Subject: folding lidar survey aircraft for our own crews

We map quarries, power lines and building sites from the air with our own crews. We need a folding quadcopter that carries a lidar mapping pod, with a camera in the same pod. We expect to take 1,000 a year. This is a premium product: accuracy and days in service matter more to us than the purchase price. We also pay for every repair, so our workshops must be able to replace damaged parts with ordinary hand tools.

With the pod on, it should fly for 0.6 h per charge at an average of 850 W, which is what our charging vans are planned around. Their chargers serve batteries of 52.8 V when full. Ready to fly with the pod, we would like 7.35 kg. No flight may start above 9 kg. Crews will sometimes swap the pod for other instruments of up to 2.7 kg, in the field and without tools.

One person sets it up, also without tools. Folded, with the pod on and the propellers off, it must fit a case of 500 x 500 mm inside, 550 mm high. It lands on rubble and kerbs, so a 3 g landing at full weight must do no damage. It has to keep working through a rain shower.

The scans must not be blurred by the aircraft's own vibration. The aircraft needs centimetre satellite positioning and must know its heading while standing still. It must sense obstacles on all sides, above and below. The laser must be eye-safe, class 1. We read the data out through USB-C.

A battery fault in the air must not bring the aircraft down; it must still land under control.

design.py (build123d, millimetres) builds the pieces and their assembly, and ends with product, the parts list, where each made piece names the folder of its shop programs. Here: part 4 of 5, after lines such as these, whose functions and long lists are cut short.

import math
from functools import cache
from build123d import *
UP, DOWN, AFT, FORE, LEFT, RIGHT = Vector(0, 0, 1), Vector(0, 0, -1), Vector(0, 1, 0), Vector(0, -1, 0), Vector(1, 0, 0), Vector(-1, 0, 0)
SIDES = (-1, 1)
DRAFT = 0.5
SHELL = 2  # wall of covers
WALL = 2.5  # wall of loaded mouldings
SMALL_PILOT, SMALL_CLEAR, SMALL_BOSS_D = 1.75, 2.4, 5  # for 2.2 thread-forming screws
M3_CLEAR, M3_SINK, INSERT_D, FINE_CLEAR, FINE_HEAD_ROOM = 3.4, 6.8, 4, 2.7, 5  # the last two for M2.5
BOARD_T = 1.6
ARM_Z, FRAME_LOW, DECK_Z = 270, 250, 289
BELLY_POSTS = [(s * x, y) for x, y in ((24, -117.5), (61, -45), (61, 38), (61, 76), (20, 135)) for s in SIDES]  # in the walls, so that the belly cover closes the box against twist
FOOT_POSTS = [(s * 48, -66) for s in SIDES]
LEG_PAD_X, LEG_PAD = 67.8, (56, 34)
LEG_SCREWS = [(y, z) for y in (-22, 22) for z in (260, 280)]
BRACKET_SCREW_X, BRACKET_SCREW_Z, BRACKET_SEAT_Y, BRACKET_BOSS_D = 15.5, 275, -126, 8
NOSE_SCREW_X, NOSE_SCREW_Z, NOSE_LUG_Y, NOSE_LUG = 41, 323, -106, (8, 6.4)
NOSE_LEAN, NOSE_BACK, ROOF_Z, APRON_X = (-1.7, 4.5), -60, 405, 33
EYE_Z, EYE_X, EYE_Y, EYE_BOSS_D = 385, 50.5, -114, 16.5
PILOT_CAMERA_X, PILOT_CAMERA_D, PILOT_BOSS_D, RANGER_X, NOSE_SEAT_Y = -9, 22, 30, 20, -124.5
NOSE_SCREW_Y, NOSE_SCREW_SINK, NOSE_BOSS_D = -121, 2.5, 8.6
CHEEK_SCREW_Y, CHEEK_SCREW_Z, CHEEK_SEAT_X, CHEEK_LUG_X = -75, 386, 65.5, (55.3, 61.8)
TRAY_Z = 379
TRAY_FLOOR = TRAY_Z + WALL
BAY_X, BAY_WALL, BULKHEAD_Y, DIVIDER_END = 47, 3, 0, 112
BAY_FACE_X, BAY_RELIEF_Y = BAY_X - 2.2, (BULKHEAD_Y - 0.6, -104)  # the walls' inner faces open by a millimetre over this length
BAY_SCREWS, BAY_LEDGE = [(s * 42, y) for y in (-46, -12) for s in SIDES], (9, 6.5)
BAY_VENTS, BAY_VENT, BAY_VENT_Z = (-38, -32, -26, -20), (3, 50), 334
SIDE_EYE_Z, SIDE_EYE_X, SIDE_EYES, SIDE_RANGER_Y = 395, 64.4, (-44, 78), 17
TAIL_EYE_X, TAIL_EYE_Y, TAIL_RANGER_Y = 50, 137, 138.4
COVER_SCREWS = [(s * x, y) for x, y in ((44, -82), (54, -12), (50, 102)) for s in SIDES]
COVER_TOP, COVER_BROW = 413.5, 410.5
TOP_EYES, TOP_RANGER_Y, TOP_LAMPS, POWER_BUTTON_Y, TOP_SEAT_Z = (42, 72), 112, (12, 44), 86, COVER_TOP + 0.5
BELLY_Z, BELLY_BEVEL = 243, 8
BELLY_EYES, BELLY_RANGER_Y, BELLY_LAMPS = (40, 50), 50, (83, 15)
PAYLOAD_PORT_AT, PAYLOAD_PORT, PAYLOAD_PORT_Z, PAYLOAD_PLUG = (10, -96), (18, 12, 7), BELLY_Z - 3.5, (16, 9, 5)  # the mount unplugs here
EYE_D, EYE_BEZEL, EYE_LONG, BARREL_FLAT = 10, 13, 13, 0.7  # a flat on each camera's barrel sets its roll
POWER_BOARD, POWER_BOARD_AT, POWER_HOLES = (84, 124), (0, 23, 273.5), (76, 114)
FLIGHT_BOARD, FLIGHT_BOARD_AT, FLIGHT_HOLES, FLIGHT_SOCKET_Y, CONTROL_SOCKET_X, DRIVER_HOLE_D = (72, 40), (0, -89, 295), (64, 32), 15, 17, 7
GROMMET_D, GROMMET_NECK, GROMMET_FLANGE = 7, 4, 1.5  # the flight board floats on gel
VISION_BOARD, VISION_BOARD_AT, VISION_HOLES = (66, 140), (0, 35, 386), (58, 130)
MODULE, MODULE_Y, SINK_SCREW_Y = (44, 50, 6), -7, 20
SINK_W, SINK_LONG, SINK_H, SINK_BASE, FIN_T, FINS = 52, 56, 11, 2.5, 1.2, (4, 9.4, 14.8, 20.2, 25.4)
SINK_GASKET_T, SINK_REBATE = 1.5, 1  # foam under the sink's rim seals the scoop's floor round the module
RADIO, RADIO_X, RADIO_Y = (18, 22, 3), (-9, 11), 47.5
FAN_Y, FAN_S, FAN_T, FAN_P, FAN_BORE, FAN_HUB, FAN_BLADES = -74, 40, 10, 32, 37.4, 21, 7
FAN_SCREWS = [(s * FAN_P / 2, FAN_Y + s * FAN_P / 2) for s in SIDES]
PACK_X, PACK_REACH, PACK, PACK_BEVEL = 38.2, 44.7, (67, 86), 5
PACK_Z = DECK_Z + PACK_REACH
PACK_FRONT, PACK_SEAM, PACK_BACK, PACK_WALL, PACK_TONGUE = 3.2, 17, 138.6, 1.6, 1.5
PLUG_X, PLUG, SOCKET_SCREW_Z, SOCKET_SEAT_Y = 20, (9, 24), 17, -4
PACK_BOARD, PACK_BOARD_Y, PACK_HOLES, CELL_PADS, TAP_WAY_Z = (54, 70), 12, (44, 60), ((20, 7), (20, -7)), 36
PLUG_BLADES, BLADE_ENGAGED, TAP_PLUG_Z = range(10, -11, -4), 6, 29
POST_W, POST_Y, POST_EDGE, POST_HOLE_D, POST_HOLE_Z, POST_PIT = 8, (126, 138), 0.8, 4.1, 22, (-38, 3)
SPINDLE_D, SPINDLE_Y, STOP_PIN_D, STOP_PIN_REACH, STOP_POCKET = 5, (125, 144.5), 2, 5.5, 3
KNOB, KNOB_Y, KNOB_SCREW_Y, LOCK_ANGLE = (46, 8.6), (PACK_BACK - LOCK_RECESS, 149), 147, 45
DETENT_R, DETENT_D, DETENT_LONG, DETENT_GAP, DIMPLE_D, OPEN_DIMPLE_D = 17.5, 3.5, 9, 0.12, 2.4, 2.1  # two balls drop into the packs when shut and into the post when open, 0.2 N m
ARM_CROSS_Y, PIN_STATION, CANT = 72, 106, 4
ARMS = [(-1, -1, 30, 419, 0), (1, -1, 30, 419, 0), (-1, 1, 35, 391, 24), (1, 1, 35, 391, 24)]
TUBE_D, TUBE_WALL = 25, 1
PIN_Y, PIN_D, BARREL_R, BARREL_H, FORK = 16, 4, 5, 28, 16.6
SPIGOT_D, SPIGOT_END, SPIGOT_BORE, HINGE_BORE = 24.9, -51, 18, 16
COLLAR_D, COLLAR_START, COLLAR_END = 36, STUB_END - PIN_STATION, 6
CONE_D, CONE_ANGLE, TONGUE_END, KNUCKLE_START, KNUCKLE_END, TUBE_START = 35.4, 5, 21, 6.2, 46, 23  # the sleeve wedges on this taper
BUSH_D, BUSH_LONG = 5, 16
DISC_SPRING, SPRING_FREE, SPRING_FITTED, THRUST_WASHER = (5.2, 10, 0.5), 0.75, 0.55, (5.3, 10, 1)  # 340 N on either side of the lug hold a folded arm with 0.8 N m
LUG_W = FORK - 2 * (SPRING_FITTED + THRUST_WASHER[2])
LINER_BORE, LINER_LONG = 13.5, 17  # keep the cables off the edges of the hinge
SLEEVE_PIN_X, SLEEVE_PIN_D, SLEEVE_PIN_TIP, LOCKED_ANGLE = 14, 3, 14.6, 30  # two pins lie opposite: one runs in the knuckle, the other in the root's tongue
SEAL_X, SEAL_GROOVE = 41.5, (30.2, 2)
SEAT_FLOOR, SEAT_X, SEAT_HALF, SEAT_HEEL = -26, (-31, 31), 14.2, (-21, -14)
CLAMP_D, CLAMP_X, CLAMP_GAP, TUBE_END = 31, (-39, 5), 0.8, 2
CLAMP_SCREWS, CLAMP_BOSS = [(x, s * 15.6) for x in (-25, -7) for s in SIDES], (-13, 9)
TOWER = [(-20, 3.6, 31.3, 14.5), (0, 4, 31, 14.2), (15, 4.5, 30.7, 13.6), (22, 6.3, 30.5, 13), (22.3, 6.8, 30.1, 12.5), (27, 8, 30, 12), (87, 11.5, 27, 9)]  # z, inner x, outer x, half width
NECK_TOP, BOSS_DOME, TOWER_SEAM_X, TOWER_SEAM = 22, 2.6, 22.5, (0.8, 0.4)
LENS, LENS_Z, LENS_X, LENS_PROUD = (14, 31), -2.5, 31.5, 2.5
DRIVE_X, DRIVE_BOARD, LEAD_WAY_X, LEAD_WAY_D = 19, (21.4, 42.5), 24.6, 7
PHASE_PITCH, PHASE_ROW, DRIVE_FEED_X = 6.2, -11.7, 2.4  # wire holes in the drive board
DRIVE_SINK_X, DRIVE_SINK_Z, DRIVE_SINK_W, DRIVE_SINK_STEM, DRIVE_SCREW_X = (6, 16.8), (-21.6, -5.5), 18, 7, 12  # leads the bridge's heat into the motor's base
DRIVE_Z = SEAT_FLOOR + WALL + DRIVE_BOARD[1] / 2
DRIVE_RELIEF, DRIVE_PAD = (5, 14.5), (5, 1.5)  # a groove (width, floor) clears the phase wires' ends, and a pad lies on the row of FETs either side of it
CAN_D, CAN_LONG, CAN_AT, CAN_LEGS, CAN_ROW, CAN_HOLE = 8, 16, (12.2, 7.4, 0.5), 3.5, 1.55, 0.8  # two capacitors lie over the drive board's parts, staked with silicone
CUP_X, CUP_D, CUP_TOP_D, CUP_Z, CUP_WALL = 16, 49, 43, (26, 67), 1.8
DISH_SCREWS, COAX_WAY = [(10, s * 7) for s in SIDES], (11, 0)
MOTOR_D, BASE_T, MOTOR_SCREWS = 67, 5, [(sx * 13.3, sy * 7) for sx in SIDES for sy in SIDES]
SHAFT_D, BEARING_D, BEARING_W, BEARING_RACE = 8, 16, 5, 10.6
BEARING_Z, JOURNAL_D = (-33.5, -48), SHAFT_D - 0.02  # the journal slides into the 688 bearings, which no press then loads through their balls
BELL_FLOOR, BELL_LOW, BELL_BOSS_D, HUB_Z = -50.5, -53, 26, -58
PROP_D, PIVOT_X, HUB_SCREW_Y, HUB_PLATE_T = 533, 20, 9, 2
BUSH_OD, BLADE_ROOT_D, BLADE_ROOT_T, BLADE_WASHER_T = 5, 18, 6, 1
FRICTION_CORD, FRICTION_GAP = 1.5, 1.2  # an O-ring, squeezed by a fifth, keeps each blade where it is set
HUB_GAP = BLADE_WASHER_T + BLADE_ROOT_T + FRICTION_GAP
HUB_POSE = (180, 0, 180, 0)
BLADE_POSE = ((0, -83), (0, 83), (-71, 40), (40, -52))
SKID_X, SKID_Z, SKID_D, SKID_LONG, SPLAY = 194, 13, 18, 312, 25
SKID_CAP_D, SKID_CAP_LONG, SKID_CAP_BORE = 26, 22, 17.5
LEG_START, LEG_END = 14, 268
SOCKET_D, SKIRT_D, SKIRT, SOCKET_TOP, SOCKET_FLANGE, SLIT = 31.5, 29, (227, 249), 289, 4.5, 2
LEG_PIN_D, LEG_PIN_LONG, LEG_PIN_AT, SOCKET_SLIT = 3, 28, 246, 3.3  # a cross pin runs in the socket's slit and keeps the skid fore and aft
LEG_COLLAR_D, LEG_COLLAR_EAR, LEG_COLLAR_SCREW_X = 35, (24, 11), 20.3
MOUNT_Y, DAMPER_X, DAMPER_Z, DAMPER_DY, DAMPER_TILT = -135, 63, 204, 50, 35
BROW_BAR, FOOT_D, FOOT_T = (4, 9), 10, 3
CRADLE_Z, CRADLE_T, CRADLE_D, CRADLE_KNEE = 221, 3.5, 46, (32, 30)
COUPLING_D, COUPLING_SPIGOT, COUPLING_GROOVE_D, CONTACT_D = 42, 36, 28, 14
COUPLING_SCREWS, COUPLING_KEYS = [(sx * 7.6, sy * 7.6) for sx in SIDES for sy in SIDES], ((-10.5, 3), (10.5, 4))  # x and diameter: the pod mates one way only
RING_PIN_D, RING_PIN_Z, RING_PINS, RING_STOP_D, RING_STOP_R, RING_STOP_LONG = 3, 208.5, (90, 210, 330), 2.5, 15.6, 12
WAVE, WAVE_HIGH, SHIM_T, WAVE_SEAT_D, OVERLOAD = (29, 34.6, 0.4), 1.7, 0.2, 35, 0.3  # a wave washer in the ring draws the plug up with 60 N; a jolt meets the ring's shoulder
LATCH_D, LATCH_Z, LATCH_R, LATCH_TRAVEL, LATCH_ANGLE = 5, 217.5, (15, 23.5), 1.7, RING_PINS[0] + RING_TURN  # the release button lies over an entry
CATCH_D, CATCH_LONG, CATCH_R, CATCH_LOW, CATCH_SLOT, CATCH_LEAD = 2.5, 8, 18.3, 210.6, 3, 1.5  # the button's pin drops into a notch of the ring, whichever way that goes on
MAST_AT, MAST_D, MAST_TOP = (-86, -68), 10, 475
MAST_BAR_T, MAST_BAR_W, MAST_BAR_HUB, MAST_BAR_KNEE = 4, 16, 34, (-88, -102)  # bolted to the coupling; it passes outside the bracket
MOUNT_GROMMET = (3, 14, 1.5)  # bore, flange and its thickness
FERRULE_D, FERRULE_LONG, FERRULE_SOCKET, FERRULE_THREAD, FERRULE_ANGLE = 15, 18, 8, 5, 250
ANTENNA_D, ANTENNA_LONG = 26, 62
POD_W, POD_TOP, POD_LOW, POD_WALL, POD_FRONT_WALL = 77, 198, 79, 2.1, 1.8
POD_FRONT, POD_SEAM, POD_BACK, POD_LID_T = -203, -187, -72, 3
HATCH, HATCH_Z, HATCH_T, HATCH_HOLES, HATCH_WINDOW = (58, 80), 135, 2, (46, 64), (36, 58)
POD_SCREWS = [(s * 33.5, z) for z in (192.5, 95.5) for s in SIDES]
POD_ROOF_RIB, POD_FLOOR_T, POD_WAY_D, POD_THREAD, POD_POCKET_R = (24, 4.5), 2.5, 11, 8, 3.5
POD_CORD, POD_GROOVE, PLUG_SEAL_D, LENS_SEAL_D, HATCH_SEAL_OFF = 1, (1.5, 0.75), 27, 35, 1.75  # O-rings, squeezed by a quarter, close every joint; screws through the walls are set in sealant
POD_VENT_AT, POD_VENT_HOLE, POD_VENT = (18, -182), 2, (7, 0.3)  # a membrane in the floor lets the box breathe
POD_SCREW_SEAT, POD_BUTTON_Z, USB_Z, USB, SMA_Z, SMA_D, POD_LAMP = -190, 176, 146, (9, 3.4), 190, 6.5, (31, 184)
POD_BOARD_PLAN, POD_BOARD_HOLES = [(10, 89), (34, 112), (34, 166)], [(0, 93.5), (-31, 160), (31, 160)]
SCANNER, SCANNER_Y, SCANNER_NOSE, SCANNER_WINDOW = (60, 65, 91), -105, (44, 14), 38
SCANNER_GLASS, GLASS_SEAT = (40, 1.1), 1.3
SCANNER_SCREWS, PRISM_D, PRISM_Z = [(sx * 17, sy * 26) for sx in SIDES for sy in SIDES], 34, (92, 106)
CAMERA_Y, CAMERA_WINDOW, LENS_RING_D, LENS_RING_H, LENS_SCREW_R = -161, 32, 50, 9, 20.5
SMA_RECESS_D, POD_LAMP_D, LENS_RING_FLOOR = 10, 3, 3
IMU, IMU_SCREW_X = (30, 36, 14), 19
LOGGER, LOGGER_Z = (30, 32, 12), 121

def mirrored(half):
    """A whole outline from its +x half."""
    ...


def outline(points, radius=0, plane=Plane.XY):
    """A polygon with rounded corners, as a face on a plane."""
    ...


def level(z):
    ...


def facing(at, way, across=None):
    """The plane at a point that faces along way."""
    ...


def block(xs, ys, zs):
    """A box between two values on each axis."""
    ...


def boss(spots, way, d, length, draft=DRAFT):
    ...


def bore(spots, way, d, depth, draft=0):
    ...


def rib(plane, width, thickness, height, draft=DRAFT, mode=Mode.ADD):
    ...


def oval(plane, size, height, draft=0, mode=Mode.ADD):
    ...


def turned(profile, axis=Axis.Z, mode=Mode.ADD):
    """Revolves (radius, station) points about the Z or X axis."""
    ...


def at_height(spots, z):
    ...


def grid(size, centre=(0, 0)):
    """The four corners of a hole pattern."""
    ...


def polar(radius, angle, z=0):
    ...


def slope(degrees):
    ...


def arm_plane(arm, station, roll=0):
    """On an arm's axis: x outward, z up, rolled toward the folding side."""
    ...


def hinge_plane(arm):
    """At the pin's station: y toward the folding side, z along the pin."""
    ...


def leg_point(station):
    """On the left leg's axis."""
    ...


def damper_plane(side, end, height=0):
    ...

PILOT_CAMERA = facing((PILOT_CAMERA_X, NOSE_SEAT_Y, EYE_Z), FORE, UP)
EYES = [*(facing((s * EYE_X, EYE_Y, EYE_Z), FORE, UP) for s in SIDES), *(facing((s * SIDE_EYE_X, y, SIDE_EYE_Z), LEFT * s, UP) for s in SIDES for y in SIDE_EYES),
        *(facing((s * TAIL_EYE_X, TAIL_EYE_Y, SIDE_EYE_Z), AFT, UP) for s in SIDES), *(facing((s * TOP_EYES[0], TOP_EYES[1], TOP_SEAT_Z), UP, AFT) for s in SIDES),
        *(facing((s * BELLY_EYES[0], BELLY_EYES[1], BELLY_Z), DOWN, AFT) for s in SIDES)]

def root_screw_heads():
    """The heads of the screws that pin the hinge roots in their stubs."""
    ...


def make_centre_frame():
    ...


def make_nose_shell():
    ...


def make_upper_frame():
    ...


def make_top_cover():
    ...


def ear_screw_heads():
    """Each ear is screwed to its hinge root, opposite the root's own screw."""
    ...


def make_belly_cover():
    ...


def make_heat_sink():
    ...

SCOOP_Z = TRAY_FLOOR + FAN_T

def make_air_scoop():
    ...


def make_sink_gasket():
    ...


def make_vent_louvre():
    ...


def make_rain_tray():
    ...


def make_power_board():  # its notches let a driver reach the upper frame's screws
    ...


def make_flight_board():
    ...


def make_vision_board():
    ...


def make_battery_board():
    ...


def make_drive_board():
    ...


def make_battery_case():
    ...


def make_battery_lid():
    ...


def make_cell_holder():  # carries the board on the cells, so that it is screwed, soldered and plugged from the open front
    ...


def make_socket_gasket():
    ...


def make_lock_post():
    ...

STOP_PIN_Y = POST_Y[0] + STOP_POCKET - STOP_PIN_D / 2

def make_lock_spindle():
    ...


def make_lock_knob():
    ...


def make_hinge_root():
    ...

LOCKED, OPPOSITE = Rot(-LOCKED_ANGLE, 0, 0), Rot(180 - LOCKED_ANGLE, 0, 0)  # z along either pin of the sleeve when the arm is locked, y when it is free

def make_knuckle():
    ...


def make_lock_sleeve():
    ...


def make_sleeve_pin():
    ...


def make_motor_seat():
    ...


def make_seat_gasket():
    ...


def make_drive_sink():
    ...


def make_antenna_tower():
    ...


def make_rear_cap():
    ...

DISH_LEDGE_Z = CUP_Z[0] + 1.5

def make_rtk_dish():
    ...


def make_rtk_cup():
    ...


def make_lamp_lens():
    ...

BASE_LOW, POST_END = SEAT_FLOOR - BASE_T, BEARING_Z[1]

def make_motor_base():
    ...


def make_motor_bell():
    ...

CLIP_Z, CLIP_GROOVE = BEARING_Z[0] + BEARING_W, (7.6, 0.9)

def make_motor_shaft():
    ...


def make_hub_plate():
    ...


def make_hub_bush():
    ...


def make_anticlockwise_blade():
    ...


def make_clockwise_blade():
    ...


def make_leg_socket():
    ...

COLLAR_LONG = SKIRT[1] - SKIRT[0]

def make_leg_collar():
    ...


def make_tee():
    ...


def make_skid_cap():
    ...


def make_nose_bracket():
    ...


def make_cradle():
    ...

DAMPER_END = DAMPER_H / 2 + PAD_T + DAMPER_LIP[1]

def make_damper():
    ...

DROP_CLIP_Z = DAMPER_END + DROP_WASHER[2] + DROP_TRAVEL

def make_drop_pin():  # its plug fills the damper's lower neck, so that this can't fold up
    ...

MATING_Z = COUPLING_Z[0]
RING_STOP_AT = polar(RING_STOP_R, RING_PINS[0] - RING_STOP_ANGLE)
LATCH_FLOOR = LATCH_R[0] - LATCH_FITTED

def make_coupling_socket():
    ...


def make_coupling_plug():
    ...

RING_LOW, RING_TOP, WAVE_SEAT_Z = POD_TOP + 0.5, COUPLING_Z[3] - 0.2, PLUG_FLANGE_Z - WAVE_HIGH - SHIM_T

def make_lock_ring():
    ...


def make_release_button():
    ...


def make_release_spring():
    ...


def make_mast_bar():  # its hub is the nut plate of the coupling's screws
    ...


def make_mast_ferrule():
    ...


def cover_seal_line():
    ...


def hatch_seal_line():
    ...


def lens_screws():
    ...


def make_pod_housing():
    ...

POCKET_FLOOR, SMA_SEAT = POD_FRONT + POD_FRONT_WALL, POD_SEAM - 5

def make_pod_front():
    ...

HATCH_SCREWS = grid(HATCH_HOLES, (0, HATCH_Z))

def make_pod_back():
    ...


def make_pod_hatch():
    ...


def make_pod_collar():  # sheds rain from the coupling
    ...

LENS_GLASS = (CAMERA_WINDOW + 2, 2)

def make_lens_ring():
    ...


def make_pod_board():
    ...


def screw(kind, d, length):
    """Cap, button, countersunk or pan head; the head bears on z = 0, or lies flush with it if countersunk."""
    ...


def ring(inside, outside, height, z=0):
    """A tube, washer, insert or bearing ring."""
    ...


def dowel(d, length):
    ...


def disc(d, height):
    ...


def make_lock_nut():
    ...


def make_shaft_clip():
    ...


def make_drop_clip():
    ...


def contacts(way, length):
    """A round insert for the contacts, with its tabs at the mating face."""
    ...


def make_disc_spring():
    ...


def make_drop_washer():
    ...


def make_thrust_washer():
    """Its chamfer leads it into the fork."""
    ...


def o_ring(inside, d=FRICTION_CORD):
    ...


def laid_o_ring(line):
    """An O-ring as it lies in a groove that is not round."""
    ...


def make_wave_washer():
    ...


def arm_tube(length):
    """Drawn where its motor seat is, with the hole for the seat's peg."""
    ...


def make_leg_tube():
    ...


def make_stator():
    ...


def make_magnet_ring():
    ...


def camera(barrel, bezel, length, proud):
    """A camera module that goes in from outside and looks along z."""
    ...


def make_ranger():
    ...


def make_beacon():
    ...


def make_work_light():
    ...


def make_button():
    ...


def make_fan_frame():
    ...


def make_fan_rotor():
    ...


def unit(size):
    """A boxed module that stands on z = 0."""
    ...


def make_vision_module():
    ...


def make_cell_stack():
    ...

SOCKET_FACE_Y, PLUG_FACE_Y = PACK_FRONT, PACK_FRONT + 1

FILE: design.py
def make_battery_socket():
    with BuildPart() as socket:
        add(block((-PLUG[0] / 2, PLUG[0] / 2), (SOCKET_SEAT_Y - 6, SOCKET_FACE_Y), (-PLUG[1] / 2, PLUG[1] / 2)))
        oval(facing((0, SOCKET_SEAT_Y, 0), FORE, UP), (2 * SOCKET_SCREW_Z + 7, 7), 1.5)
        bore([(0, SOCKET_SEAT_Y, s * SOCKET_SCREW_Z) for s in SIDES], FORE, SMALL_CLEAR, 1.5)
        add([block((-2.5, 2.5), (SOCKET_FACE_Y, PLUG_FACE_Y + BLADE_ENGAGED), (z - 0.4, z + 0.4)) for z in PLUG_BLADES])
    return socket.part


def make_battery_plug():
    with BuildPart() as plug:
        add(block((-PLUG[0] / 2, PLUG[0] / 2), (PLUG_FACE_Y, PACK_BOARD_Y), (-PLUG[1] / 2, PLUG[1] / 2)))
        add([block((-3, 3), (PLUG_FACE_Y, PLUG_FACE_Y + BLADE_ENGAGED + 1), (z - 0.4, z + 0.4)) for z in PLUG_BLADES], mode=Mode.SUBTRACT)
    return plug.part


def make_bus_capacitor():
    """Drawn where it lies in a motor seat, on the centre line; its legs are bent into the board."""
    x, _, foot = CAN_AT
    with BuildPart() as can:
        boss([(x, 0, foot)], UP, CAN_D, CAN_LONG, 0)
        fillet(can.edges().filter_by(GeomType.CIRCLE), 0.6)
        for y in (-CAN_LEGS / 2, CAN_LEGS / 2):
            boss([(x, y, DRIVE_Z + CAN_ROW - 0.45)], UP, 0.8, 2, 0)
            boss([(x, y, DRIVE_Z + CAN_ROW)], LEFT, CAN_HOLE - 0.1, DRIVE_X + BOARD_T + 0.5 - x, 0)
    return can.part

def make_grommet():
    r, neck = GROMMET_D / 2, GROMMET_NECK / 2
    with BuildPart() as grommet:
        turned([(SMALL_CLEAR / 2, -GROMMET_FLANGE), (r, -GROMMET_FLANGE), (r, 0), (neck, 0), (neck, BOARD_T), (r, BOARD_T), (r, BOARD_T + GROMMET_FLANGE), (SMALL_CLEAR / 2, BOARD_T + GROMMET_FLANGE)])
    return grommet.part


def make_mount_grommet():  # grips the payload lead where it enters the mast bar
    bore_r, r, flange = MOUNT_GROMMET[0] / 2, POD_WAY_D / 2 + 0.1, MOUNT_GROMMET[1] / 2
    with BuildPart() as grommet:
        turned([(bore_r, -MAST_BAR_T), (r - 0.5, -MAST_BAR_T), (r, 0.5 - MAST_BAR_T), (r, 0), (flange, 0), (flange, MOUNT_GROMMET[2]), (bore_r, MOUNT_GROMMET[2])])
    return grommet.part


def make_payload_socket():
    (long, wide, proud), (_, plug_w, plug_t) = PAYLOAD_PORT, PAYLOAD_PLUG
    with BuildPart() as socket:
        rib(level(BELLY_Z - proud), long, wide, proud + SHELL + 5, 0)
        rib(level(BELLY_Z + SHELL), long + 4, wide + 4, 2, 0)
        rib(facing((long / 2, 0, PAYLOAD_PORT_Z), RIGHT, AFT), plug_w - 0.04, plug_t - 0.04, 6, 0, Mode.SUBTRACT)  # the plug's seal is tight in it
    return socket.part


def make_payload_plug():
    long, wide, thick = PAYLOAD_PLUG
    with BuildPart() as plug:
        rib(facing((PAYLOAD_PORT[0] / 2 - 6, 0, PAYLOAD_PORT_Z), LEFT, AFT), wide, thick, long, 0)
    return plug.part


def make_radio_antenna():
    with BuildPart() as dipole:
        extrude(outline(mirrored([(5.5, 0), (4.5, 48)]), 1, Plane.YZ), -1)
    return dipole.part


def make_rtk_antenna():
    with BuildPart() as helix:
        turned([(0, 0), (21, 0), (21, 1.2), (17, 1.2), (17, 33), (16, 33), (16, 2), (0, 2)])
    return helix.part


def make_mast_antenna():
    r = ANTENNA_D / 2
    with BuildPart() as antenna:
        turned([(0, -FERRULE_THREAD), (2.5, -FERRULE_THREAD), (2.5, 0), (r - 1, 0), (r, 1), (r, 3), (r - 0.5, 3.5), (r - 0.5, 19), (r, 19.5), (r, 21.5), (r - 0.6, 22), (r - 1, ANTENNA_LONG - 1.5), (r - 2.5, ANTENNA_LONG), (0, ANTENNA_LONG)])
    return antenna.part


def make_detent_body():
    """The body of a ball plunger, behind z = 0."""
    r = DETENT_D / 2
    with BuildPart() as body:
        turned([(0, -DETENT_LONG), (r - 0.3, -DETENT_LONG), (r, 0.3 - DETENT_LONG), (r, -0.3), (r - 0.3, 0), (1.23, 0), (1.23, -0.15), (1.3, -0.15), (1.3, -5.5), (0, -5.5)])
    return body.part


def make_detent_ball():
    with BuildPart() as ball:
        with Locations((0, 0, -0.62)):
            Sphere(1.25)
    return ball.part


def make_scanner():
    width, length, height = SCANNER
    with BuildPart() as scanner:
        add(block((-SCANNER_NOSE[0] / 2, SCANNER_NOSE[0] / 2), (-length / 2, length / 2), (0, SCANNER_NOSE[1] + 4)))
        add(block((-width / 2, width / 2), (-length / 2, length / 2), (SCANNER_NOSE[1] + 4, height)))
        bore([(0, 0, 0)], UP, PRISM_D - 6, 45)
        for z in PRISM_Z:  # the bearing seats of the hollow motors
            bore([(0, 0, z - POD_LOW - POD_FLOOR_T - 0.05)], UP, PRISM_D + 0.1, 10.1)
        bore(at_height(SCANNER_SCREWS, 0), UP, 3, 7)
        bore([(s * IMU_SCREW_X, 0, height) for s in SIDES], DOWN, 3, 7)
    return scanner.part


def make_prism():
    with BuildPart() as prism:
        boss([(0, 0, 0)], UP, PRISM_D - 7, 9, 0)
        split(bisect_by=facing((0, 0, 5), (-slope(15), 0, 1)), keep=Keep.BOTTOM)
        add(ring(PRISM_D - 8, PRISM_D, 10))
    return prism.part


def make_mapping_camera():
    with BuildPart() as mapper:
        turned([(0, 3), (11, 3), (13, 0), (23, 0), (23, 8), (19, 8), (19, 36), (0, 36)])
        add(block((-24, 24), (-21, 21), (36, 66)))
        bore(lens_screws(), UP, 2.5, 7)
    return mapper.part


def make_imu():
    with BuildPart() as imu:
        add(unit(IMU))
        oval(Plane.XY, (2 * IMU_SCREW_X + 8, 9), 2)
        bore([(s * IMU_SCREW_X, 0, 0) for s in SIDES], UP, M3_CLEAR, 2)
    return imu.part


def make_usb_socket():
    with BuildPart() as socket:
        oval(Plane.XY, USB, POD_SEAM - POD_FRONT - 0.3)
        oval(level(POD_SEAM - POCKET_FLOOR + 0.2), (USB[0] + 0.2, USB[1] + 0.2), 1)  # its silicone collar
        oval(level(9), (USB[0] - 0.6, USB[1] - 0.7), 7, mode=Mode.SUBTRACT)
        rib(level(9), 6.6, 0.7, 5, 0)
    return socket.part


def make_antenna_socket():
    with BuildPart() as socket:
        turned([(0, -4.5), (SMA_D / 2 - 0.05, -4.5), (SMA_D / 2 - 0.05, 0), (4.5, 0), (4.5, 2), (3.17, 2), (3.17, 8), (0, 8)])
    return socket.part


BOOT_Z, BOOT_ANGLE, BOOT_END = 13.5, 190, 23


def make_antenna_plug():
    with BuildPart() as plug:
        turned([(3.17, 3), (4.3, 3), (4.3, 9), (3.5, 9), (3.5, 17), (0, 17), (0, 8), (3.17, 8)])
        boss([(0, 0, BOOT_Z)], polar(1, BOOT_ANGLE), 5.6, 9, 0)
        boss([polar(9, BOOT_ANGLE, BOOT_Z)], polar(1, BOOT_ANGLE), 7, BOOT_END - 9, 3)
    return plug.part


# ---------------------------------------------------------------- places

def heads(spots, way):
    """Places for screws and fittings whose z points along way."""
    return [facing(at, way).location for at in spots]


def within(frames, places):
    return [frame * place for frame in frames for place in places]


HOME, FLIP, ALONG_X = Location(), Rot(180, 0, 0), Rot(0, 90, 0)
BOTH_SIDES = [HOME, Rot(0, 0, 180)]
HINGES = [hinge_plane(arm).location for arm in ARMS]
SEAT_PLANES = [arm_plane(arm, arm[3], CANT) for arm in ARMS]
SEATS = [plane.location for plane in SEAT_PLANES]
LUG_FACES = within(HINGES, [Pos(0, PIN_Y, 0) * turn * Pos(0, 0, LUG_W / 2) for turn in (HOME, FLIP)])
SLEEVES = [hinge * LOCKED for hinge in HINGES]
ROTORS = [plane.location * Rot(0, 0, heading - math.degrees(math.atan2(plane.x_dir.Y, plane.x_dir.X))) for plane, heading in zip(SEAT_PLANES, HUB_POSE)]
PLATE_Z = (HUB_Z - HUB_PLATE_T, HUB_Z - 2 * HUB_PLATE_T - HUB_GAP)
PIVOTS = within(ROTORS, [Rot(0, 0, turn) * Pos(PIVOT_X, 0, 0) for turn in (0, 180)])
HUB_SCREWS = within(ROTORS, [Pos(0, s * HUB_SCREW_Y, 0) for s in SIDES])
BLADE_Z = PLATE_Z[0] - BLADE_WASHER_T - BLADE_ROOT_T / 2
BLADES = [pivot * Pos(0, 0, BLADE_Z) * Rot(0, 0, swing) for pivot, swing in zip(PIVOTS, sum(BLADE_POSE, ()))]
TUBE_LONG = [arm[3] + TUBE_END - PIN_STATION - TUBE_START for arm in ARMS]
LEGS = [side * Pos(leg_point(0)) * Rot(0, -SPLAY, 0) for side in BOTH_SIDES]
COLLARS = [leg * Pos(0, 0, SKIRT[0]) * Rot(0, 0, 90) for leg in LEGS]
PACKS = [Pos(PACK_X, 0, PACK_Z), Pos(-PACK_X, 0, PACK_Z) * Rot(0, 180, 0)]
SOCKETS = [Pos(s * PLUG_X, 0, PACK_Z) for s in (1, -1)]
DAMPERS = [damper_plane(side, end) for side in SIDES for end in SIDES]
MOUNT = Pos(0, MOUNT_Y, 0)
LOCK = facing((0, 0, PACK_Z), AFT, LEFT).location * Rot(0, 0, LOCK_ANGLE)
DETENTS = [facing((s * DETENT_R, KNOB_Y[0] + DETENT_GAP, PACK_Z), FORE).location for s in (1, -1)]
GASKETS = [Pos(s * PLUG_X, BULKHEAD_Y + BAY_WALL / 2, TRAY_Z) * Rot(-DRAFT, 0, 0) * facing((0, 0, PACK_Z - TRAY_Z), AFT, LEFT).location for s in (1, -1)]
BAY_LEAN = math.degrees(math.atan(1 / (BAY_RELIEF_Y[0] - BAY_RELIEF_Y[1])))
LOUVRES = [Pos(s * BAY_FACE_X, BAY_RELIEF_Y[0], BAY_VENT_Z - BAY_VENT[1] / 2) * Rot(0, 0, s * BAY_LEAN) * Pos(0, sum(BAY_VENTS) / len(BAY_VENTS) - BAY_RELIEF_Y[0], 0) * Rot(0, 0, 90 + 90 * s) for s in SIDES]
MAST_Z = CRADLE_Z + CRADLE_T + MAST_BAR_T
MAST_FOOT = Pos(*MAST_AT, MAST_Z)
MAST_LONG = MAST_TOP - ANTENNA_LONG - MAST_Z - 2 * (FERRULE_LONG - FERRULE_SOCKET)
POD_FLOOR = POD_LOW + POD_FLOOR_T
SCANNER_TOP = POD_FLOOR + SCANNER[2]
VISION_TOP = VISION_BOARD_AT[2] + BOARD_T
DIPOLE_LEAN = math.degrees(math.atan((TOWER[-2][2] - TOWER[-1][2]) / (TOWER[-1][0] - SHELL - TOWER[-2][0])))
RANGERS = [facing((RANGER_X, NOSE_SEAT_Y, EYE_Z), FORE, UP), *(facing((s * SIDE_EYE_X, SIDE_RANGER_Y, SIDE_EYE_Z), LEFT * s, AFT) for s in SIDES),
           facing((0, TAIL_RANGER_Y, SIDE_EYE_Z), AFT, LEFT), facing((0, TOP_RANGER_Y, COVER_TOP), UP, LEFT), facing((0, BELLY_RANGER_Y, BELLY_Z), DOWN, LEFT)]
BEACONS, WORK_LIGHTS = ([facing((0, TOP_LAMPS[k], COVER_TOP), UP), facing((0, BELLY_LAMPS[k], BELLY_Z), DOWN)] for k in (0, 1))
LATCH = MOUNT * Pos(0, 0, LATCH_Z) * Rot(0, 0, LATCH_ANGLE)
LOGGER_PLACE = facing((0, POD_SEAM, LOGGER_Z), FORE, LEFT).location
SMA = facing((0, SMA_SEAT, SMA_Z), FORE, LEFT).location
LOCK_SENSOR, LOCK_SENSOR_Z, LOCK_MAGNET_T = (6, 14, 5), PACK_Z - 10.5, 2  # the magnet turns with the spindle, and a pole faces the switch only when the lock is shut

if __name__ == "__main__":
    short_screw, board_screw, long_screw = screw("pan", 2.9, 9.5), screw("pan", 2.2, 6.5), screw("pan", 2.9, 19)
    insert, bush, plate = ring(3, INSERT_D, 4, -4), make_hub_bush(), make_hub_plate()
    anticlockwise, clockwise = make_anticlockwise_blade(), make_clockwise_blade()

    def copies(piece, places):
        return [place * piece for place in places]

    assembly = Compound(children=[
        HOME * make_centre_frame(),  # Centre frame-1
        HOME * make_upper_frame(),  # Upper frame-1
        HOME * make_nose_shell(),  # Nose shell-1
        HOME * make_top_cover(),  # Top cover-1
        HOME * make_belly_cover(),  # Belly cover-1
        *copies(insert, within(BOTH_SIDES, heads([(LEG_PAD_X, y, z) for y, z in LEG_SCREWS], LEFT)) + heads([(s * BRACKET_SCREW_X, BRACKET_SEAT_Y, BRACKET_SCREW_Z) for s in SIDES], FORE)),  # Insert
        *copies(short_screw, heads(at_height(BAY_SCREWS, DECK_Z - WALL), DOWN)),  # Bay screw
        *copies(short_screw, heads(at_height(COVER_SCREWS, ROOF_Z + SHELL), UP)),  # Cover screw
        *copies(screw("pan", 2.9, 13), heads(at_height(BELLY_POSTS, FRAME_LOW - SHELL), DOWN)),  # Belly screw
        *copies(screw("button", 3, 10), heads(ear_screw_heads(), DOWN)),  # Ear screw
        *copies(long_screw, heads([(s * NOSE_SCREW_X, NOSE_SCREW_Y + NOSE_SCREW_SINK, NOSE_SCREW_Z) for s in SIDES], FORE)),  # Nose screw
        *copies(short_screw, [facing((s * CHEEK_SEAT_X, CHEEK_SCREW_Y, CHEEK_SCREW_Z), LEFT * s).location for s in SIDES]),  # Cheek screw
        *copies(camera(EYE_D, EYE_BEZEL, EYE_LONG, 1.2), [p.location for p in EYES]),  # Vision camera
        *copies(make_ranger(), [p.location for p in RANGERS]),  # Ranger
        PILOT_CAMERA.location * camera(PILOT_CAMERA_D, PILOT_BOSS_D - 3, 22, 2),  # Pilot camera-1
        *copies(make_beacon(), [p.location for p in BEACONS]),  # Beacon
        *copies(make_work_light(), [p.location for p in WORK_LIGHTS]),  # Work light
        *copies(make_button(), [Pos(0, POWER_BUTTON_Y, COVER_TOP), facing((0, POD_FRONT, POD_BUTTON_Z), FORE).location]),  # Button
        Pos(POWER_BOARD_AT) * FLIP * make_power_board(),  # Power board-1
        Pos(FLIGHT_BOARD_AT) * make_flight_board(),  # Flight board-1
        Pos(VISION_BOARD_AT) * make_vision_board(),  # Vision board-1
        *copies(board_screw, heads(at_height(grid(POWER_HOLES, POWER_BOARD_AT), POWER_BOARD_AT[2] - BOARD_T), DOWN) + heads(at_height(grid(VISION_HOLES, VISION_BOARD_AT), VISION_TOP), UP)),  # Board screw
        *copies(make_grommet(), heads(at_height(grid(FLIGHT_HOLES, FLIGHT_BOARD_AT), FLIGHT_BOARD_AT[2]), UP)),  # Flight grommet
        *copies(screw("pan", 2.2, 9.5), heads(at_height(grid(FLIGHT_HOLES, FLIGHT_BOARD_AT), FLIGHT_BOARD_AT[2] + BOARD_T + GROMMET_FLANGE), UP)),  # Flight screw
        Pos(0, MODULE_Y, VISION_TOP) * make_vision_module(),  # Vision module-1
        Pos(0, MODULE_Y, VISION_TOP + MODULE[2]) * make_heat_sink(),  # Heat sink-1
        *copies(screw("cap", 3, 6), [Pos(0, MODULE_Y + s * SINK_SCREW_Y, VISION_TOP + MODULE[2] + SINK_BASE) for s in SIDES]),  # Sink screw
        Pos(RADIO_X[0], RADIO_Y, VISION_TOP) * unit(RADIO),  # Radio module-1
        Pos(RADIO_X[1], RADIO_Y, VISION_TOP) * unit(RADIO),  # RTK module-1
        Pos(0, FAN_Y, SCOOP_Z) * FLIP * make_fan_frame(),  # Fan frame-1
        Pos(0, FAN_Y, SCOOP_Z) * FLIP * make_fan_rotor(),  # Fan rotor-1
        HOME * make_air_scoop(),  # Air scoop-1
        Pos(0, MODULE_Y, SCOOP_Z + SHELL - SINK_REBATE) * make_sink_gasket(),  # Sink gasket-1
        *copies(make_vent_louvre(), LOUVRES),  # Vent louvre
        HOME * make_rain_tray(),  # Rain tray-1
        *copies(screw("button", 3, 20), heads(at_height(FAN_SCREWS, SCOOP_Z + SHELL), UP)),  # Fan screw
        *copies(make_lock_nut(), heads(at_height(FAN_SCREWS, TRAY_Z), DOWN)),  # Fan nut
        Pos(PAYLOAD_PORT_AT) * make_payload_socket(),  # Payload socket-1
        Pos(PAYLOAD_PORT_AT) * make_payload_plug(),  # Payload plug-1
        # batteries and their lock
        *copies(make_battery_socket(), SOCKETS),  # Battery socket
        *copies(make_socket_gasket(), GASKETS),  # Socket gasket
        *copies(board_screw, within(SOCKETS, heads([(0, SOCKET_SEAT_Y - 1.5, s * SOCKET_SCREW_Z) for s in SIDES], FORE))),  # Socket screw
        *copies(make_battery_case(), PACKS),  # Battery case
        *copies(make_battery_lid(), PACKS),  # Battery lid
        *copies(make_cell_stack(), within(PACKS, [Pos(-0.8, PACK_BACK - WALL, 0)])),  # Cell stack
        *copies(make_cell_holder(), PACKS),  # Cell holder
        *copies(make_battery_board(), within(PACKS, [facing((0, PACK_BOARD_Y + BOARD_T, 0), FORE, LEFT).location])),  # Battery board
        *copies(make_battery_plug(), within(PACKS, [Pos(PLUG_X - PACK_X, 0, 0)])),  # Battery plug
        *copies(board_screw, within(PACKS, heads([(x, PACK_BOARD_Y, z) for x, z in grid(PACK_HOLES)], FORE))),  # Pack screw
        HOME * make_lock_post(),  # Lock post-1
        *copies(screw("button", 3, 8), [Pos(0, sum(POST_Y) / 2, DECK_Z - WALL) * FLIP, Pos(0, sum(POST_Y) / 2, TRAY_FLOOR)]),  # Post screw
        LOCK * make_lock_spindle(),  # Lock spindle-1
        LOCK * Pos(STOP_PIN_REACH - 8, 0, STOP_PIN_Y) * ALONG_X * dowel(STOP_PIN_D, 8),  # Lock pin-1
        LOCK * Pos(0, 0, SPINDLE_Y[0] - LOCK_MAGNET_T) * disc(SPINDLE_D, LOCK_MAGNET_T),  # Lock magnet-1
        facing((0, KNOB_Y[0], PACK_Z), AFT, LEFT).location * make_lock_knob(),  # Lock knob-1
        facing((0, KNOB_SCREW_Y, PACK_Z), AFT).location * screw("button", 2.5, 8),  # Knob screw-1
        *copies(make_detent_body(), DETENTS),  # Detent body
        *copies(make_detent_ball(), DETENTS),  # Detent ball
        facing((0, POST_Y[0], LOCK_SENSOR_Z), FORE, LEFT).location * unit(LOCK_SENSOR),  # Lock sensor-1
        # arms
        *copies(make_hinge_root(), HINGES),  # Hinge root
        *copies(screw("sunk", 3, 8), heads(root_screw_heads(), UP)),  # Root screw
        *copies(dowel(PIN_D, BARREL_H), within(HINGES, [Pos(0, PIN_Y, -BARREL_H / 2)])),  # Hinge pin
        *copies(make_knuckle(), HINGES),  # Knuckle
        *copies(ring(PIN_D + 0.02, BUSH_D, BUSH_LONG, -BUSH_LONG / 2), within(HINGES, [Pos(0, PIN_Y, 0)])),  # Hinge bush
        *copies(make_disc_spring(), LUG_FACES),  # Hinge spring
        *copies(make_thrust_washer(), within(LUG_FACES, [Pos(0, 0, SPRING_FITTED)])),  # Hinge washer
        *copies(ring(LINER_BORE, HINGE_BORE - 0.1, LINER_LONG), within(HINGES, [Pos(x, 0, 0) * ALONG_X for x in (COLLAR_END - LINER_LONG, KNUCKLE_START)])),  # Cable bush
        *copies(o_ring(SEAL_GROOVE[0]), within(HINGES, [Pos(SEAL_X, 0, 0) * ALONG_X])),  # Sleeve seal
        *copies(make_lock_sleeve(), SLEEVES),  # Lock sleeve
        *copies(make_sleeve_pin(), within(SLEEVES, [Pos(SLEEVE_PIN_X, 0, 0) * turn for turn in (HOME, FLIP)])),  # Sleeve pin
        *copies(arm_tube(TUBE_LONG[0]), SEATS[:2]),  # Front arm tube
        *copies(arm_tube(TUBE_LONG[2]), SEATS[2:]),  # Rear arm tube
        *copies(make_motor_seat(), SEATS),  # Motor seat
        *copies(make_drive_board(), within(SEATS, [facing((DRIVE_X + BOARD_T, 0, DRIVE_Z), RIGHT, FORE).location])),  # Drive board
        *copies(make_drive_sink(), SEATS),  # Drive sink
        *copies(unit((DRIVE_SINK_W, *DRIVE_PAD)), within(SEATS, [facing((DRIVE_SINK_X[1], 0, DRIVE_Z + PHASE_ROW + s * (DRIVE_RELIEF[0] + DRIVE_PAD[0] + 0.2) / 2), LEFT, AFT).location for s in SIDES])),  # Drive pad
        *copies(make_bus_capacitor(), within(SEATS, [Pos(0, s * CAN_AT[1], 0) for s in SIDES])),  # Bus capacitor
        *copies(make_seat_gasket(), SEATS),  # Seat gasket
        *copies(screw("sunk", 3, 25), within(SEATS, [Pos(DRIVE_SCREW_X, 0, DRIVE_SINK_Z[1])])),  # Drive screw
        *copies(make_antenna_tower(), SEATS[:2]),  # Antenna tower
        *copies(make_radio_antenna(), within(SEATS[:2], [Pos(TOWER[-2][2] - SHELL - 0.02, 0, TOWER[-2][0]) * Rot(0, -DIPOLE_LEAN, 0) * Pos(0, 0, 6)])),  # Radio antenna
        *copies(make_rear_cap(), SEATS[2:]),  # Rear cap
        *copies(make_rtk_dish(), within(SEATS[2:], [Pos(CUP_X, 0, 0)])),  # RTK dish
        *copies(board_screw, within(SEATS[2:], heads(at_height(DISH_SCREWS, NECK_TOP + SHELL), UP))),  # Dish screw
        *copies(make_rtk_antenna(), within(SEATS[2:], [Pos(CUP_X, 0, DISH_LEDGE_Z)])),  # RTK antenna
        *copies(make_rtk_cup(), within(SEATS[2:], [Pos(CUP_X, 0, 0)])),  # RTK cup
        *copies(make_lamp_lens(), within(SEATS, [facing((LENS_X, 0, LENS_Z), LEFT, AFT).location])),  # Lamp lens
        *copies(long_screw, within(SEATS, heads(at_height(CLAMP_SCREWS, CLAMP_BOSS[1]), UP))),  # Clamp screw
        # motors and propellers
        *copies(make_motor_base(), SEATS),  # Motor base

        *copies(screw("button", 3, 8), within(SEATS, heads(at_height(MOTOR_SCREWS, SEAT_FLOOR + WALL), UP))),  # Motor screw
        *copies(ring(LEAD_WAY_D - 1.6, LEAD_WAY_D - 0.1, BASE_T + WALL, BASE_LOW), within(SEATS, [Pos(LEAD_WAY_X, 0, 0)])),  # Lead bush
        *copies(make_stator(), SEATS),  # Stator
        *copies(ring(BEARING_RACE + 0.2, BEARING_D, BEARING_W), within(SEATS, [Pos(0, 0, z) for z in BEARING_Z])),  # Bearing outer ring
        *copies(ring(SHAFT_D, BEARING_RACE, BEARING_W), within(SEATS, [Pos(0, 0, z) for z in BEARING_Z])),  # Bearing inner ring
        *copies(make_motor_shaft(), ROTORS),  # Motor shaft
        *copies(make_shaft_clip(), within(ROTORS, [Pos(0, 0, CLIP_Z + 0.05)])),  # Shaft clip
        *copies(make_motor_bell(), ROTORS),  # Motor bell
        *copies(make_magnet_ring(), ROTORS),  # Magnet ring
        *copies(plate, within(ROTORS, [Pos(0, 0, z) for z in PLATE_Z])),  # Hub plate
        *copies(bush, within(PIVOTS + HUB_SCREWS, [Pos(0, 0, PLATE_Z[0] - HUB_GAP)])),  # Hub bush
        *copies(screw("button", 3, 20), within(HUB_SCREWS, [Pos(0, 0, PLATE_Z[1]) * FLIP])),  # Hub screw
        *copies(screw("button", 3, 20), within(PIVOTS, [Pos(0, 0, PLATE_Z[1]) * FLIP])),  # Pivot screw
        *copies(make_lock_nut(), within(PIVOTS, [Pos(0, 0, HUB_Z)])),  # Pivot nut
        *copies(ring(5.3, 10, BLADE_WASHER_T), within(PIVOTS, [Pos(0, 0, PLATE_Z[0] - BLADE_WASHER_T)])),  # Blade washer
        *copies(o_ring(BUSH_OD), within(PIVOTS, [Pos(0, 0, PLATE_Z[0] - HUB_GAP + FRICTION_GAP / 2)])),  # Blade friction ring
        *copies(anticlockwise, BLADES[:2] + BLADES[6:]),  # Anticlockwise blade
        *copies(clockwise, BLADES[2:6]),  # Clockwise blade
        # legs
        *copies(make_leg_socket(), BOTH_SIDES),  # Leg socket
        *copies(screw("cap", 3, 10), within(BOTH_SIDES, heads([(LEG_PAD_X + SOCKET_FLANGE, y, z) for y, z in LEG_SCREWS], LEFT))),  # Leg screw
        *copies(make_leg_collar(), COLLARS),  # Leg collar
        *copies(screw("cap", 3, 12), within(COLLARS, heads([(LEG_COLLAR_SCREW_X, -LEG_COLLAR_EAR[1] / 2, COLLAR_LONG / 2)], FORE))),  # Collar screw
        *copies(make_leg_tube(), LEGS),  # Leg tube
        *copies(dowel(LEG_PIN_D, LEG_PIN_LONG), within(LEGS, [Pos(0, LEG_PIN_LONG / 2, LEG_PIN_AT) * Rot(90, 0, 0)])),  # Leg pin
        *copies(make_tee(), LEGS),  # Tee
        *copies(ring(SKID_D - 2 * TUBE_WALL, SKID_D, SKID_LONG, -SKID_LONG / 2), within(LEGS, [Rot(90, 0, 0)])),  # Skid tube
        *copies(make_skid_cap(), within(LEGS, [Rot(s * 90, 0, 0) * Pos(0, 0, SKID_LONG / 2 + 3 - SKID_CAP_LONG) for s in SIDES])),  # Skid cap
        # damped mount and mast
        HOME * make_nose_bracket(),  # Nose bracket-1
        *copies(screw("cap", 3, 8), heads([(s * BRACKET_SCREW_X, BRACKET_SEAT_Y - BROW_BAR[0], BRACKET_SCREW_Z) for s in SIDES], FORE)),  # Bracket screw
        *copies(long_screw, heads(at_height(FOOT_POSTS, BELLY_Z - FOOT_T), DOWN)),  # Foot screw
        *copies(make_damper(), [p.location for p in DAMPERS]),  # Damper
        *copies(make_drop_pin(), [p.location for p in DAMPERS]),  # Drop pin
        *copies(make_drop_washer(), [p.offset(DAMPER_END).location for p in DAMPERS]),  # Drop washer
        *copies(make_drop_clip(), [p.offset(DROP_CLIP_Z + 0.02).location for p in DAMPERS]),  # Drop clip
        HOME * make_cradle(),  # Cradle-1
        MOUNT * make_coupling_socket(),  # Coupling socket-1
        *copies(screw("sunk", 2.5, 25), within([MOUNT], heads(at_height(COUPLING_SCREWS, MATING_Z + 0.1), DOWN))),  # Coupling screw
        MOUNT * Pos(RING_STOP_AT + UP * (MATING_Z + 0.5)) * dowel(RING_STOP_D, RING_STOP_LONG),  # Ring stop-1
        MOUNT * contacts(UP, 10),  # Contact block-1
        LATCH * make_release_button(),  # Release button-1
        LATCH * Pos(LATCH_FLOOR, 0, 0) * ALONG_X * make_release_spring(),  # Release spring-1
        LATCH * Pos(CATCH_R, 0, CATCH_LOW - LATCH_Z) * dowel(CATCH_D, CATCH_LONG),  # Catch pin-1
        Pos(0, 0, MAST_Z - MAST_BAR_T) * make_mast_bar(),  # Mast bar-1
        Pos(0, MOUNT_Y, MAST_Z) * make_mount_grommet(),  # Mount grommet-1
        *copies(make_mast_ferrule(), [MAST_FOOT * Rot(0, 0, FERRULE_ANGLE), Pos(*MAST_AT, MAST_TOP - ANTENNA_LONG) * Rot(0, 0, 90) * FLIP]),  # Mast ferrule
        MAST_FOOT * Pos(0, 0, -MAST_BAR_T) * FLIP * screw("button", 5, 10),  # Mast screw-1
        MAST_FOOT * Pos(0, 0, FERRULE_LONG - FERRULE_SOCKET) * ring(MAST_D - 2 * TUBE_WALL, MAST_D, MAST_LONG),  # Mast tube-1
        Pos(*MAST_AT, MAST_TOP - ANTENNA_LONG) * make_mast_antenna(),  # Mast antenna-1
        # pod
        HOME * make_pod_housing(),  # Pod housing-1
        HOME * make_pod_front(),  # Pod front-1
        Plane.XZ.offset(-POD_BACK - POD_LID_T).location * make_pod_back(),  # Pod back-1
        *copies(screw("cap", 2.5, 8), heads([(x, POD_SCREW_SEAT, z) for x, z in POD_SCREWS], FORE)),  # Front screw
        *copies(screw("button", 2.5, 8), heads([(x, POD_BACK + POD_LID_T, z) for x, z in POD_SCREWS], AFT)),  # Back screw
        Plane.XZ.offset(-POD_BACK - POD_LID_T - HATCH_T).location * make_pod_hatch(),  # Pod hatch-1
        *copies(screw("button", 2.5, 5), heads([(x, POD_BACK + POD_LID_T + HATCH_T, z) for x, z in HATCH_SCREWS], AFT)),  # Hatch screw
        Pos(0, MOUNT_Y, POD_TOP) * make_pod_collar(),  # Pod collar-1
        *copies(laid_o_ring(cover_seal_line()), [Plane.XZ.offset(-y).location for y in (POD_SEAM - POD_GROOVE[1] / 2, POD_BACK + POD_GROOVE[1] / 2)]),  # Cover seal
        Plane.XZ.offset(POD_GROOVE[1] / 2 - POD_BACK - POD_LID_T).location * laid_o_ring(hatch_seal_line()),  # Hatch seal-1
        Pos(0, MOUNT_Y, POD_TOP - POD_GROOVE[1] / 2) * o_ring(PLUG_SEAL_D - POD_CORD, POD_CORD),  # Plug seal-1
        Pos(0, CAMERA_Y, POD_LOW + POD_GROOVE[1] / 2) * o_ring(LENS_SEAL_D - POD_CORD, POD_CORD),  # Lens seal-1
        Pos(*POD_VENT_AT, POD_FLOOR) * disc(*POD_VENT),  # Pod vent-1
        MOUNT * make_coupling_plug(),  # Coupling plug-1
        *copies(screw("sunk", 2.5, 10), within([MOUNT], heads(at_height(COUPLING_SCREWS, MATING_Z - 0.1), UP))),  # Plug screw
        MOUNT * Pos(COUPLING_KEYS[0][0], 0, POD_TOP) * dowel(COUPLING_KEYS[0][1], 10),  # Key pin-1
        MOUNT * Pos(COUPLING_KEYS[1][0], 0, POD_TOP) * dowel(COUPLING_KEYS[1][1], 10),  # Wide key pin-1
        MOUNT * contacts(DOWN, MATING_Z - POD_TOP),  # Contact pad-1
        MOUNT * make_lock_ring(),  # Lock ring-1
        MOUNT * ring(*WAVE[:2], SHIM_T, WAVE_SEAT_Z),  # Ring shim-1
        MOUNT * Pos(0, 0, WAVE_SEAT_Z + SHIM_T) * make_wave_washer(),  # Ring spring-1
        *copies(dowel(RING_PIN_D, 6), [MOUNT * facing(polar(COUPLING_D / 2, a, RING_PIN_Z), -polar(1, a)).location for a in RING_PINS]),  # Ring pin
        Pos(0, SCANNER_Y, POD_FLOOR) * make_scanner(),  # Scanner-1
        *copies(make_prism(), [Pos(0, SCANNER_Y, z) for z in PRISM_Z]),  # Scanner prism
        *copies(screw("button", 3, 8), heads([(x, SCANNER_Y + y, POD_LOW) for x, y in SCANNER_SCREWS], DOWN)),  # Scanner screw
        Pos(0, SCANNER_Y, POD_LOW + GLASS_SEAT - SCANNER_GLASS[1]) * disc(*SCANNER_GLASS),  # Scanner glass-1
        Pos(0, SCANNER_Y, SCANNER_TOP) * make_imu(),  # Inertial unit-1
        *copies(screw("cap", 3, 8), [Pos(s * IMU_SCREW_X, SCANNER_Y, SCANNER_TOP + 2) for s in SIDES]),  # Inertial screw
        Pos(0, CAMERA_Y, POD_FLOOR) * make_mapping_camera(),  # Mapping camera-1
        Pos(0, CAMERA_Y, POD_LOW) * make_lens_ring(),  # Lens ring-1
        Pos(0, CAMERA_Y, POD_LOW - LENS_RING_FLOOR - LENS_GLASS[1]) * disc(*LENS_GLASS),  # Lens glass-1
        *copies(screw("cap", 2.5, 10), heads([at + Vector(0, CAMERA_Y, POD_LOW - LENS_RING_FLOOR) for at in lens_screws()], DOWN)),  # Lens screw
        Plane.XZ.offset(-POD_SEAM - BOARD_T).location * make_pod_board(),  # Pod board-1
        *copies(screw("cap", 2, 6), heads([(x, POD_SEAM + BOARD_T, z) for x, z in POD_BOARD_HOLES], AFT)),  # Pod board screw
        LOGGER_PLACE * unit(LOGGER),  # Logger module-1
        LOGGER_PLACE * Pos(0, 0, LOGGER[2]) * unit((*LOGGER[:2], POD_SEAM - POCKET_FLOOR - LOGGER[2])),  # Logger pad-1
        facing((0, POD_SEAM, USB_Z), FORE, LEFT).location * make_usb_socket(),  # USB socket-1
        SMA * make_antenna_socket(),  # Antenna socket-1
        SMA * make_antenna_plug(),  # Antenna plug-1
        facing((POD_LAMP[0], POD_SEAM - 1, POD_LAMP[1]), FORE).location * dowel(POD_LAMP_D, 11),  # Status lamp-1
    ])

    def made(name, material, finish, **more):
        return {name: {"folder": name.lower().replace(" ", "_"), "material": material, "finish": finish, **more}}

    def bought(what, material, finish, grams, **more):
        return {"bought": what, "material": material, "finish": finish, "grams": grams, **more}

    def tapped(d, pitch, spots, way, depth):
        return [{"male": False, "d": d, "pitch": pitch, "from": Vector(at), "to": Vector(at) + way * depth} for at in spots]

    NYLON, BLEND, ALLOY, PROFILE = "PA6-GF30", "PC-ABS", "aluminium 6061-T6", "aluminium 6063-T6"
    GREY, BLACK, CARBON, ANODISED, SILVER = "#55575c plastic", "#35363b plastic", "#3b3c42 plastic", "#45464b anodised aluminium", "aluminium"
    LAMINATE = ("FR4", "green plastic")
    MOTOR, LIDAR = "frameless outrunner motor 6009, 130 KV, 24 slots, 52 V 25 A", "lidar scanner 905 nm class 1 with two prism motors and Ethernet, 12 V 9 W"
    FAN, DETENT = "axial fan 40 x 40 x 10, 5 V, 11 m3/h, brushless motor", "smooth ball plunger 3.5 x 9, stainless steel, 4 to 9 N"
    STANDARD = {
        "TAPPING 2.9x9.5": ["Bay screw", "Cover screw", "Cheek screw"], "TAPPING 2.9x13": ["Belly screw"], "TAPPING 2.2x9.5": ["Flight screw"], "TAPPING 2.9x19": ["Nose screw", "Clamp screw", "Foot screw"],
        "TAPPING 2.2x6.5": ["Board screw", "Socket screw", "Pack screw", "Dish screw"], "ISO4762 M2x6": ["Pod board screw"], "ISO4762 M2.5x8": ["Front screw"], "ISO4762 M2.5x10": ["Lens screw"],
        "ISO4762 M3x6": ["Sink screw"], "ISO4762 M3x8": ["Bracket screw", "Inertial screw"], "ISO4762 M3x10": ["Leg screw"], "ISO4762 M3x12": ["Collar screw"], "ISO7380 M2.5x8": ["Back screw", "Knob screw"],
        "ISO7380 M3x8": ["Post screw", "Motor screw", "Scanner screw"], "ISO10642 M2.5x25": ["Coupling screw"], "ISO7380 M2.5x5": ["Hatch screw"], "ISO7380 M3x20": ["Hub screw", "Pivot screw", "Fan screw"],
        "ISO7380 M3x10": ["Ear screw"], "ISO7380 M5x10": ["Mast screw"], "ISO10642 M3x8": ["Root screw"], "ISO10642 M3x25": ["Drive screw"], "ISO10642 M2.5x10": ["Plug screw"], "ISO10511 M3": ["Pivot nut", "Fan nut"], "INSERT M3x4": ["Insert"],
        "ISO2338 2.5x12": ["Ring stop"], "ISO2338 2.5x8": ["Catch pin"], "ISO2338 3x6": ["Ring pin"], "ISO2338 3x10": ["Key pin"], "ISO2338 4x10": ["Wide key pin"], "DIN6799 3.2": ["Drop clip"], "ISO2338 3x28": ["Leg pin"],
        "NYLON M5": ["Blade washer"], "ORING 5x1.5": ["Blade friction ring"],
        "ORING 30x1.5": ["Sleeve seal"], "ORING 26x1": ["Plug seal"], "ORING 34x1": ["Lens seal"],
        "BEARING 688": ["Bearing outer ring", "Bearing inner ring"]}
    pieces = {
        **made("Centre frame", NYLON, GREY), **made("Upper frame", NYLON, GREY), **made("Nose shell", BLEND, GREY), **made("Top cover", BLEND, "#74767d plastic"), **made("Belly cover", BLEND, GREY),
        **made("Battery case", "PC-ABS V0", BLACK), **made("Battery lid", "PC-ABS V0", BLACK), **made("Lock knob", NYLON, BLACK), **made("Lock post", ALLOY, ANODISED), **made("Lock spindle", "alloy steel 42CrMo4", "nickel"),
        **made("Cell holder", "PC-ABS V0", BLACK), **made("Socket gasket", "foam", "black rubber"), **made("Sink gasket", "foam", "black rubber"), **made("Rain tray", BLEND, BLACK), **made("Vent louvre", BLEND, BLACK),
        **made("Heat sink", PROFILE, ANODISED), **made("Air scoop", BLEND, BLACK), **made("Hinge root", ALLOY, "#55575c anodised aluminium"), **made("Knuckle", ALLOY, ANODISED), **made("Lock sleeve", NYLON, BLACK),
        **made("Sleeve pin", "stainless steel 303", "blackened steel"),
        **made("Motor seat", NYLON, BLACK), **made("Seat gasket", "rubber EPDM", "black rubber"), **made("Drive sink", PROFILE, ANODISED), **made("Antenna tower", BLEND, BLACK), **made("Rear cap", BLEND, BLACK), **made("RTK dish", BLEND, BLACK), **made("RTK cup", BLEND, BLACK), **made("Lamp lens", "PC", "#d8d8dc plastic"),
        **made("Motor base", ALLOY, "#35363b anodised aluminium"), **made("Motor bell", ALLOY, "#35363b anodised aluminium"), **made("Motor shaft", "stainless steel 420", "stainless steel"),
        **made("Hub plate", "aluminium 7075-T6", "#252528 anodised aluminium"), **made("Hub bush", "stainless steel 303", "stainless steel"),
        **made("Anticlockwise blade", NYLON, "#4a4b55 plastic"), **made("Clockwise blade", NYLON, "#4a4b55 plastic"),
        **made("Leg socket", NYLON, GREY), **made("Leg collar", PROFILE, "#35363b anodised aluminium"), **made("Tee", NYLON, BLACK), **made("Skid cap", "rubber EPDM", "black rubber"),
        **made("Nose bracket", NYLON, BLACK), **made("Cradle", NYLON, BLACK), **made("Damper", "silicone", "black rubber"), **made("Drop pin", ALLOY, "#252528 anodised aluminium"),
        **made("Coupling socket", ALLOY, "#35363b anodised aluminium"), **made("Coupling plug", ALLOY, "#35363b anodised aluminium"), **made("Lock ring", ALLOY, "#35363b anodised aluminium"),
        **made("Release button", "stainless steel 303", "blackened steel"), **made("Release spring", "stainless steel 304", "stainless steel"),
        **made("Mast bar", ALLOY, ANODISED), **made("Mast ferrule", ALLOY, "#252528 anodised aluminium"),
        **made("Pod housing", PROFILE, SILVER), **made("Pod front", ALLOY, SILVER), **made("Pod back", ALLOY, SILVER), **made("Pod hatch", ALLOY, SILVER), **made("Pod collar", BLEND, BLACK), **made("Lens ring", ALLOY, "#252528 anodised aluminium"),
        **made("Power board", *LAMINATE), **made("Flight board", *LAMINATE), **made("Vision board", *LAMINATE), **made("Battery board", *LAMINATE), **made("Drive board", *LAMINATE), **made("Pod board", *LAMINATE),
        **{name: {"bought": size, **({"finish": "blackened steel"} if name.endswith("screw") else {})} for size, names in STANDARD.items() for name in names},
        **{name: bought(f"carbon fibre tube {d} x {d - 2 * TUBE_WALL}, cut to {long:g}{holes}", "carbon fibre", CARBON, round(math.pi * (d - TUBE_WALL) * TUBE_WALL * long * 0.00155))
           for name, d, long, holes in (("Front arm tube", TUBE_D, TUBE_LONG[0], " and drilled"), ("Rear arm tube", TUBE_D, TUBE_LONG[2], " and drilled"), ("Leg tube", TUBE_D, LEG_END - LEG_START, " and drilled"),
                                        ("Skid tube", SKID_D, SKID_LONG, ""), ("Mast tube", MAST_D, MAST_LONG, ""))},
        "Hinge pin": bought("hardened dowel pin 4 m6 x 28, steel, ISO 8734", "hardened steel, 60 HRC", "ground steel", 2.8),
        "Lock pin": bought("hardened dowel pin 2 m6 x 8, steel, ISO 8734", "hardened steel, 60 HRC", "ground steel", 0.2),
        "Shaft clip": bought("shaft circlip DIN 471 8 x 0.8, groove 7.6 x 0.9", "spring steel", "blackened spring steel", 0.24, flexible=True),
        "Lead bush": bought("nylon cable bush 5.4 x 6.9 x 7.5", "PA6", "black plastic", 0.1), "Cable bush": bought("nylon cable bush 13.5 x 15.9 x 17", "PA6", "black plastic", 1.1),
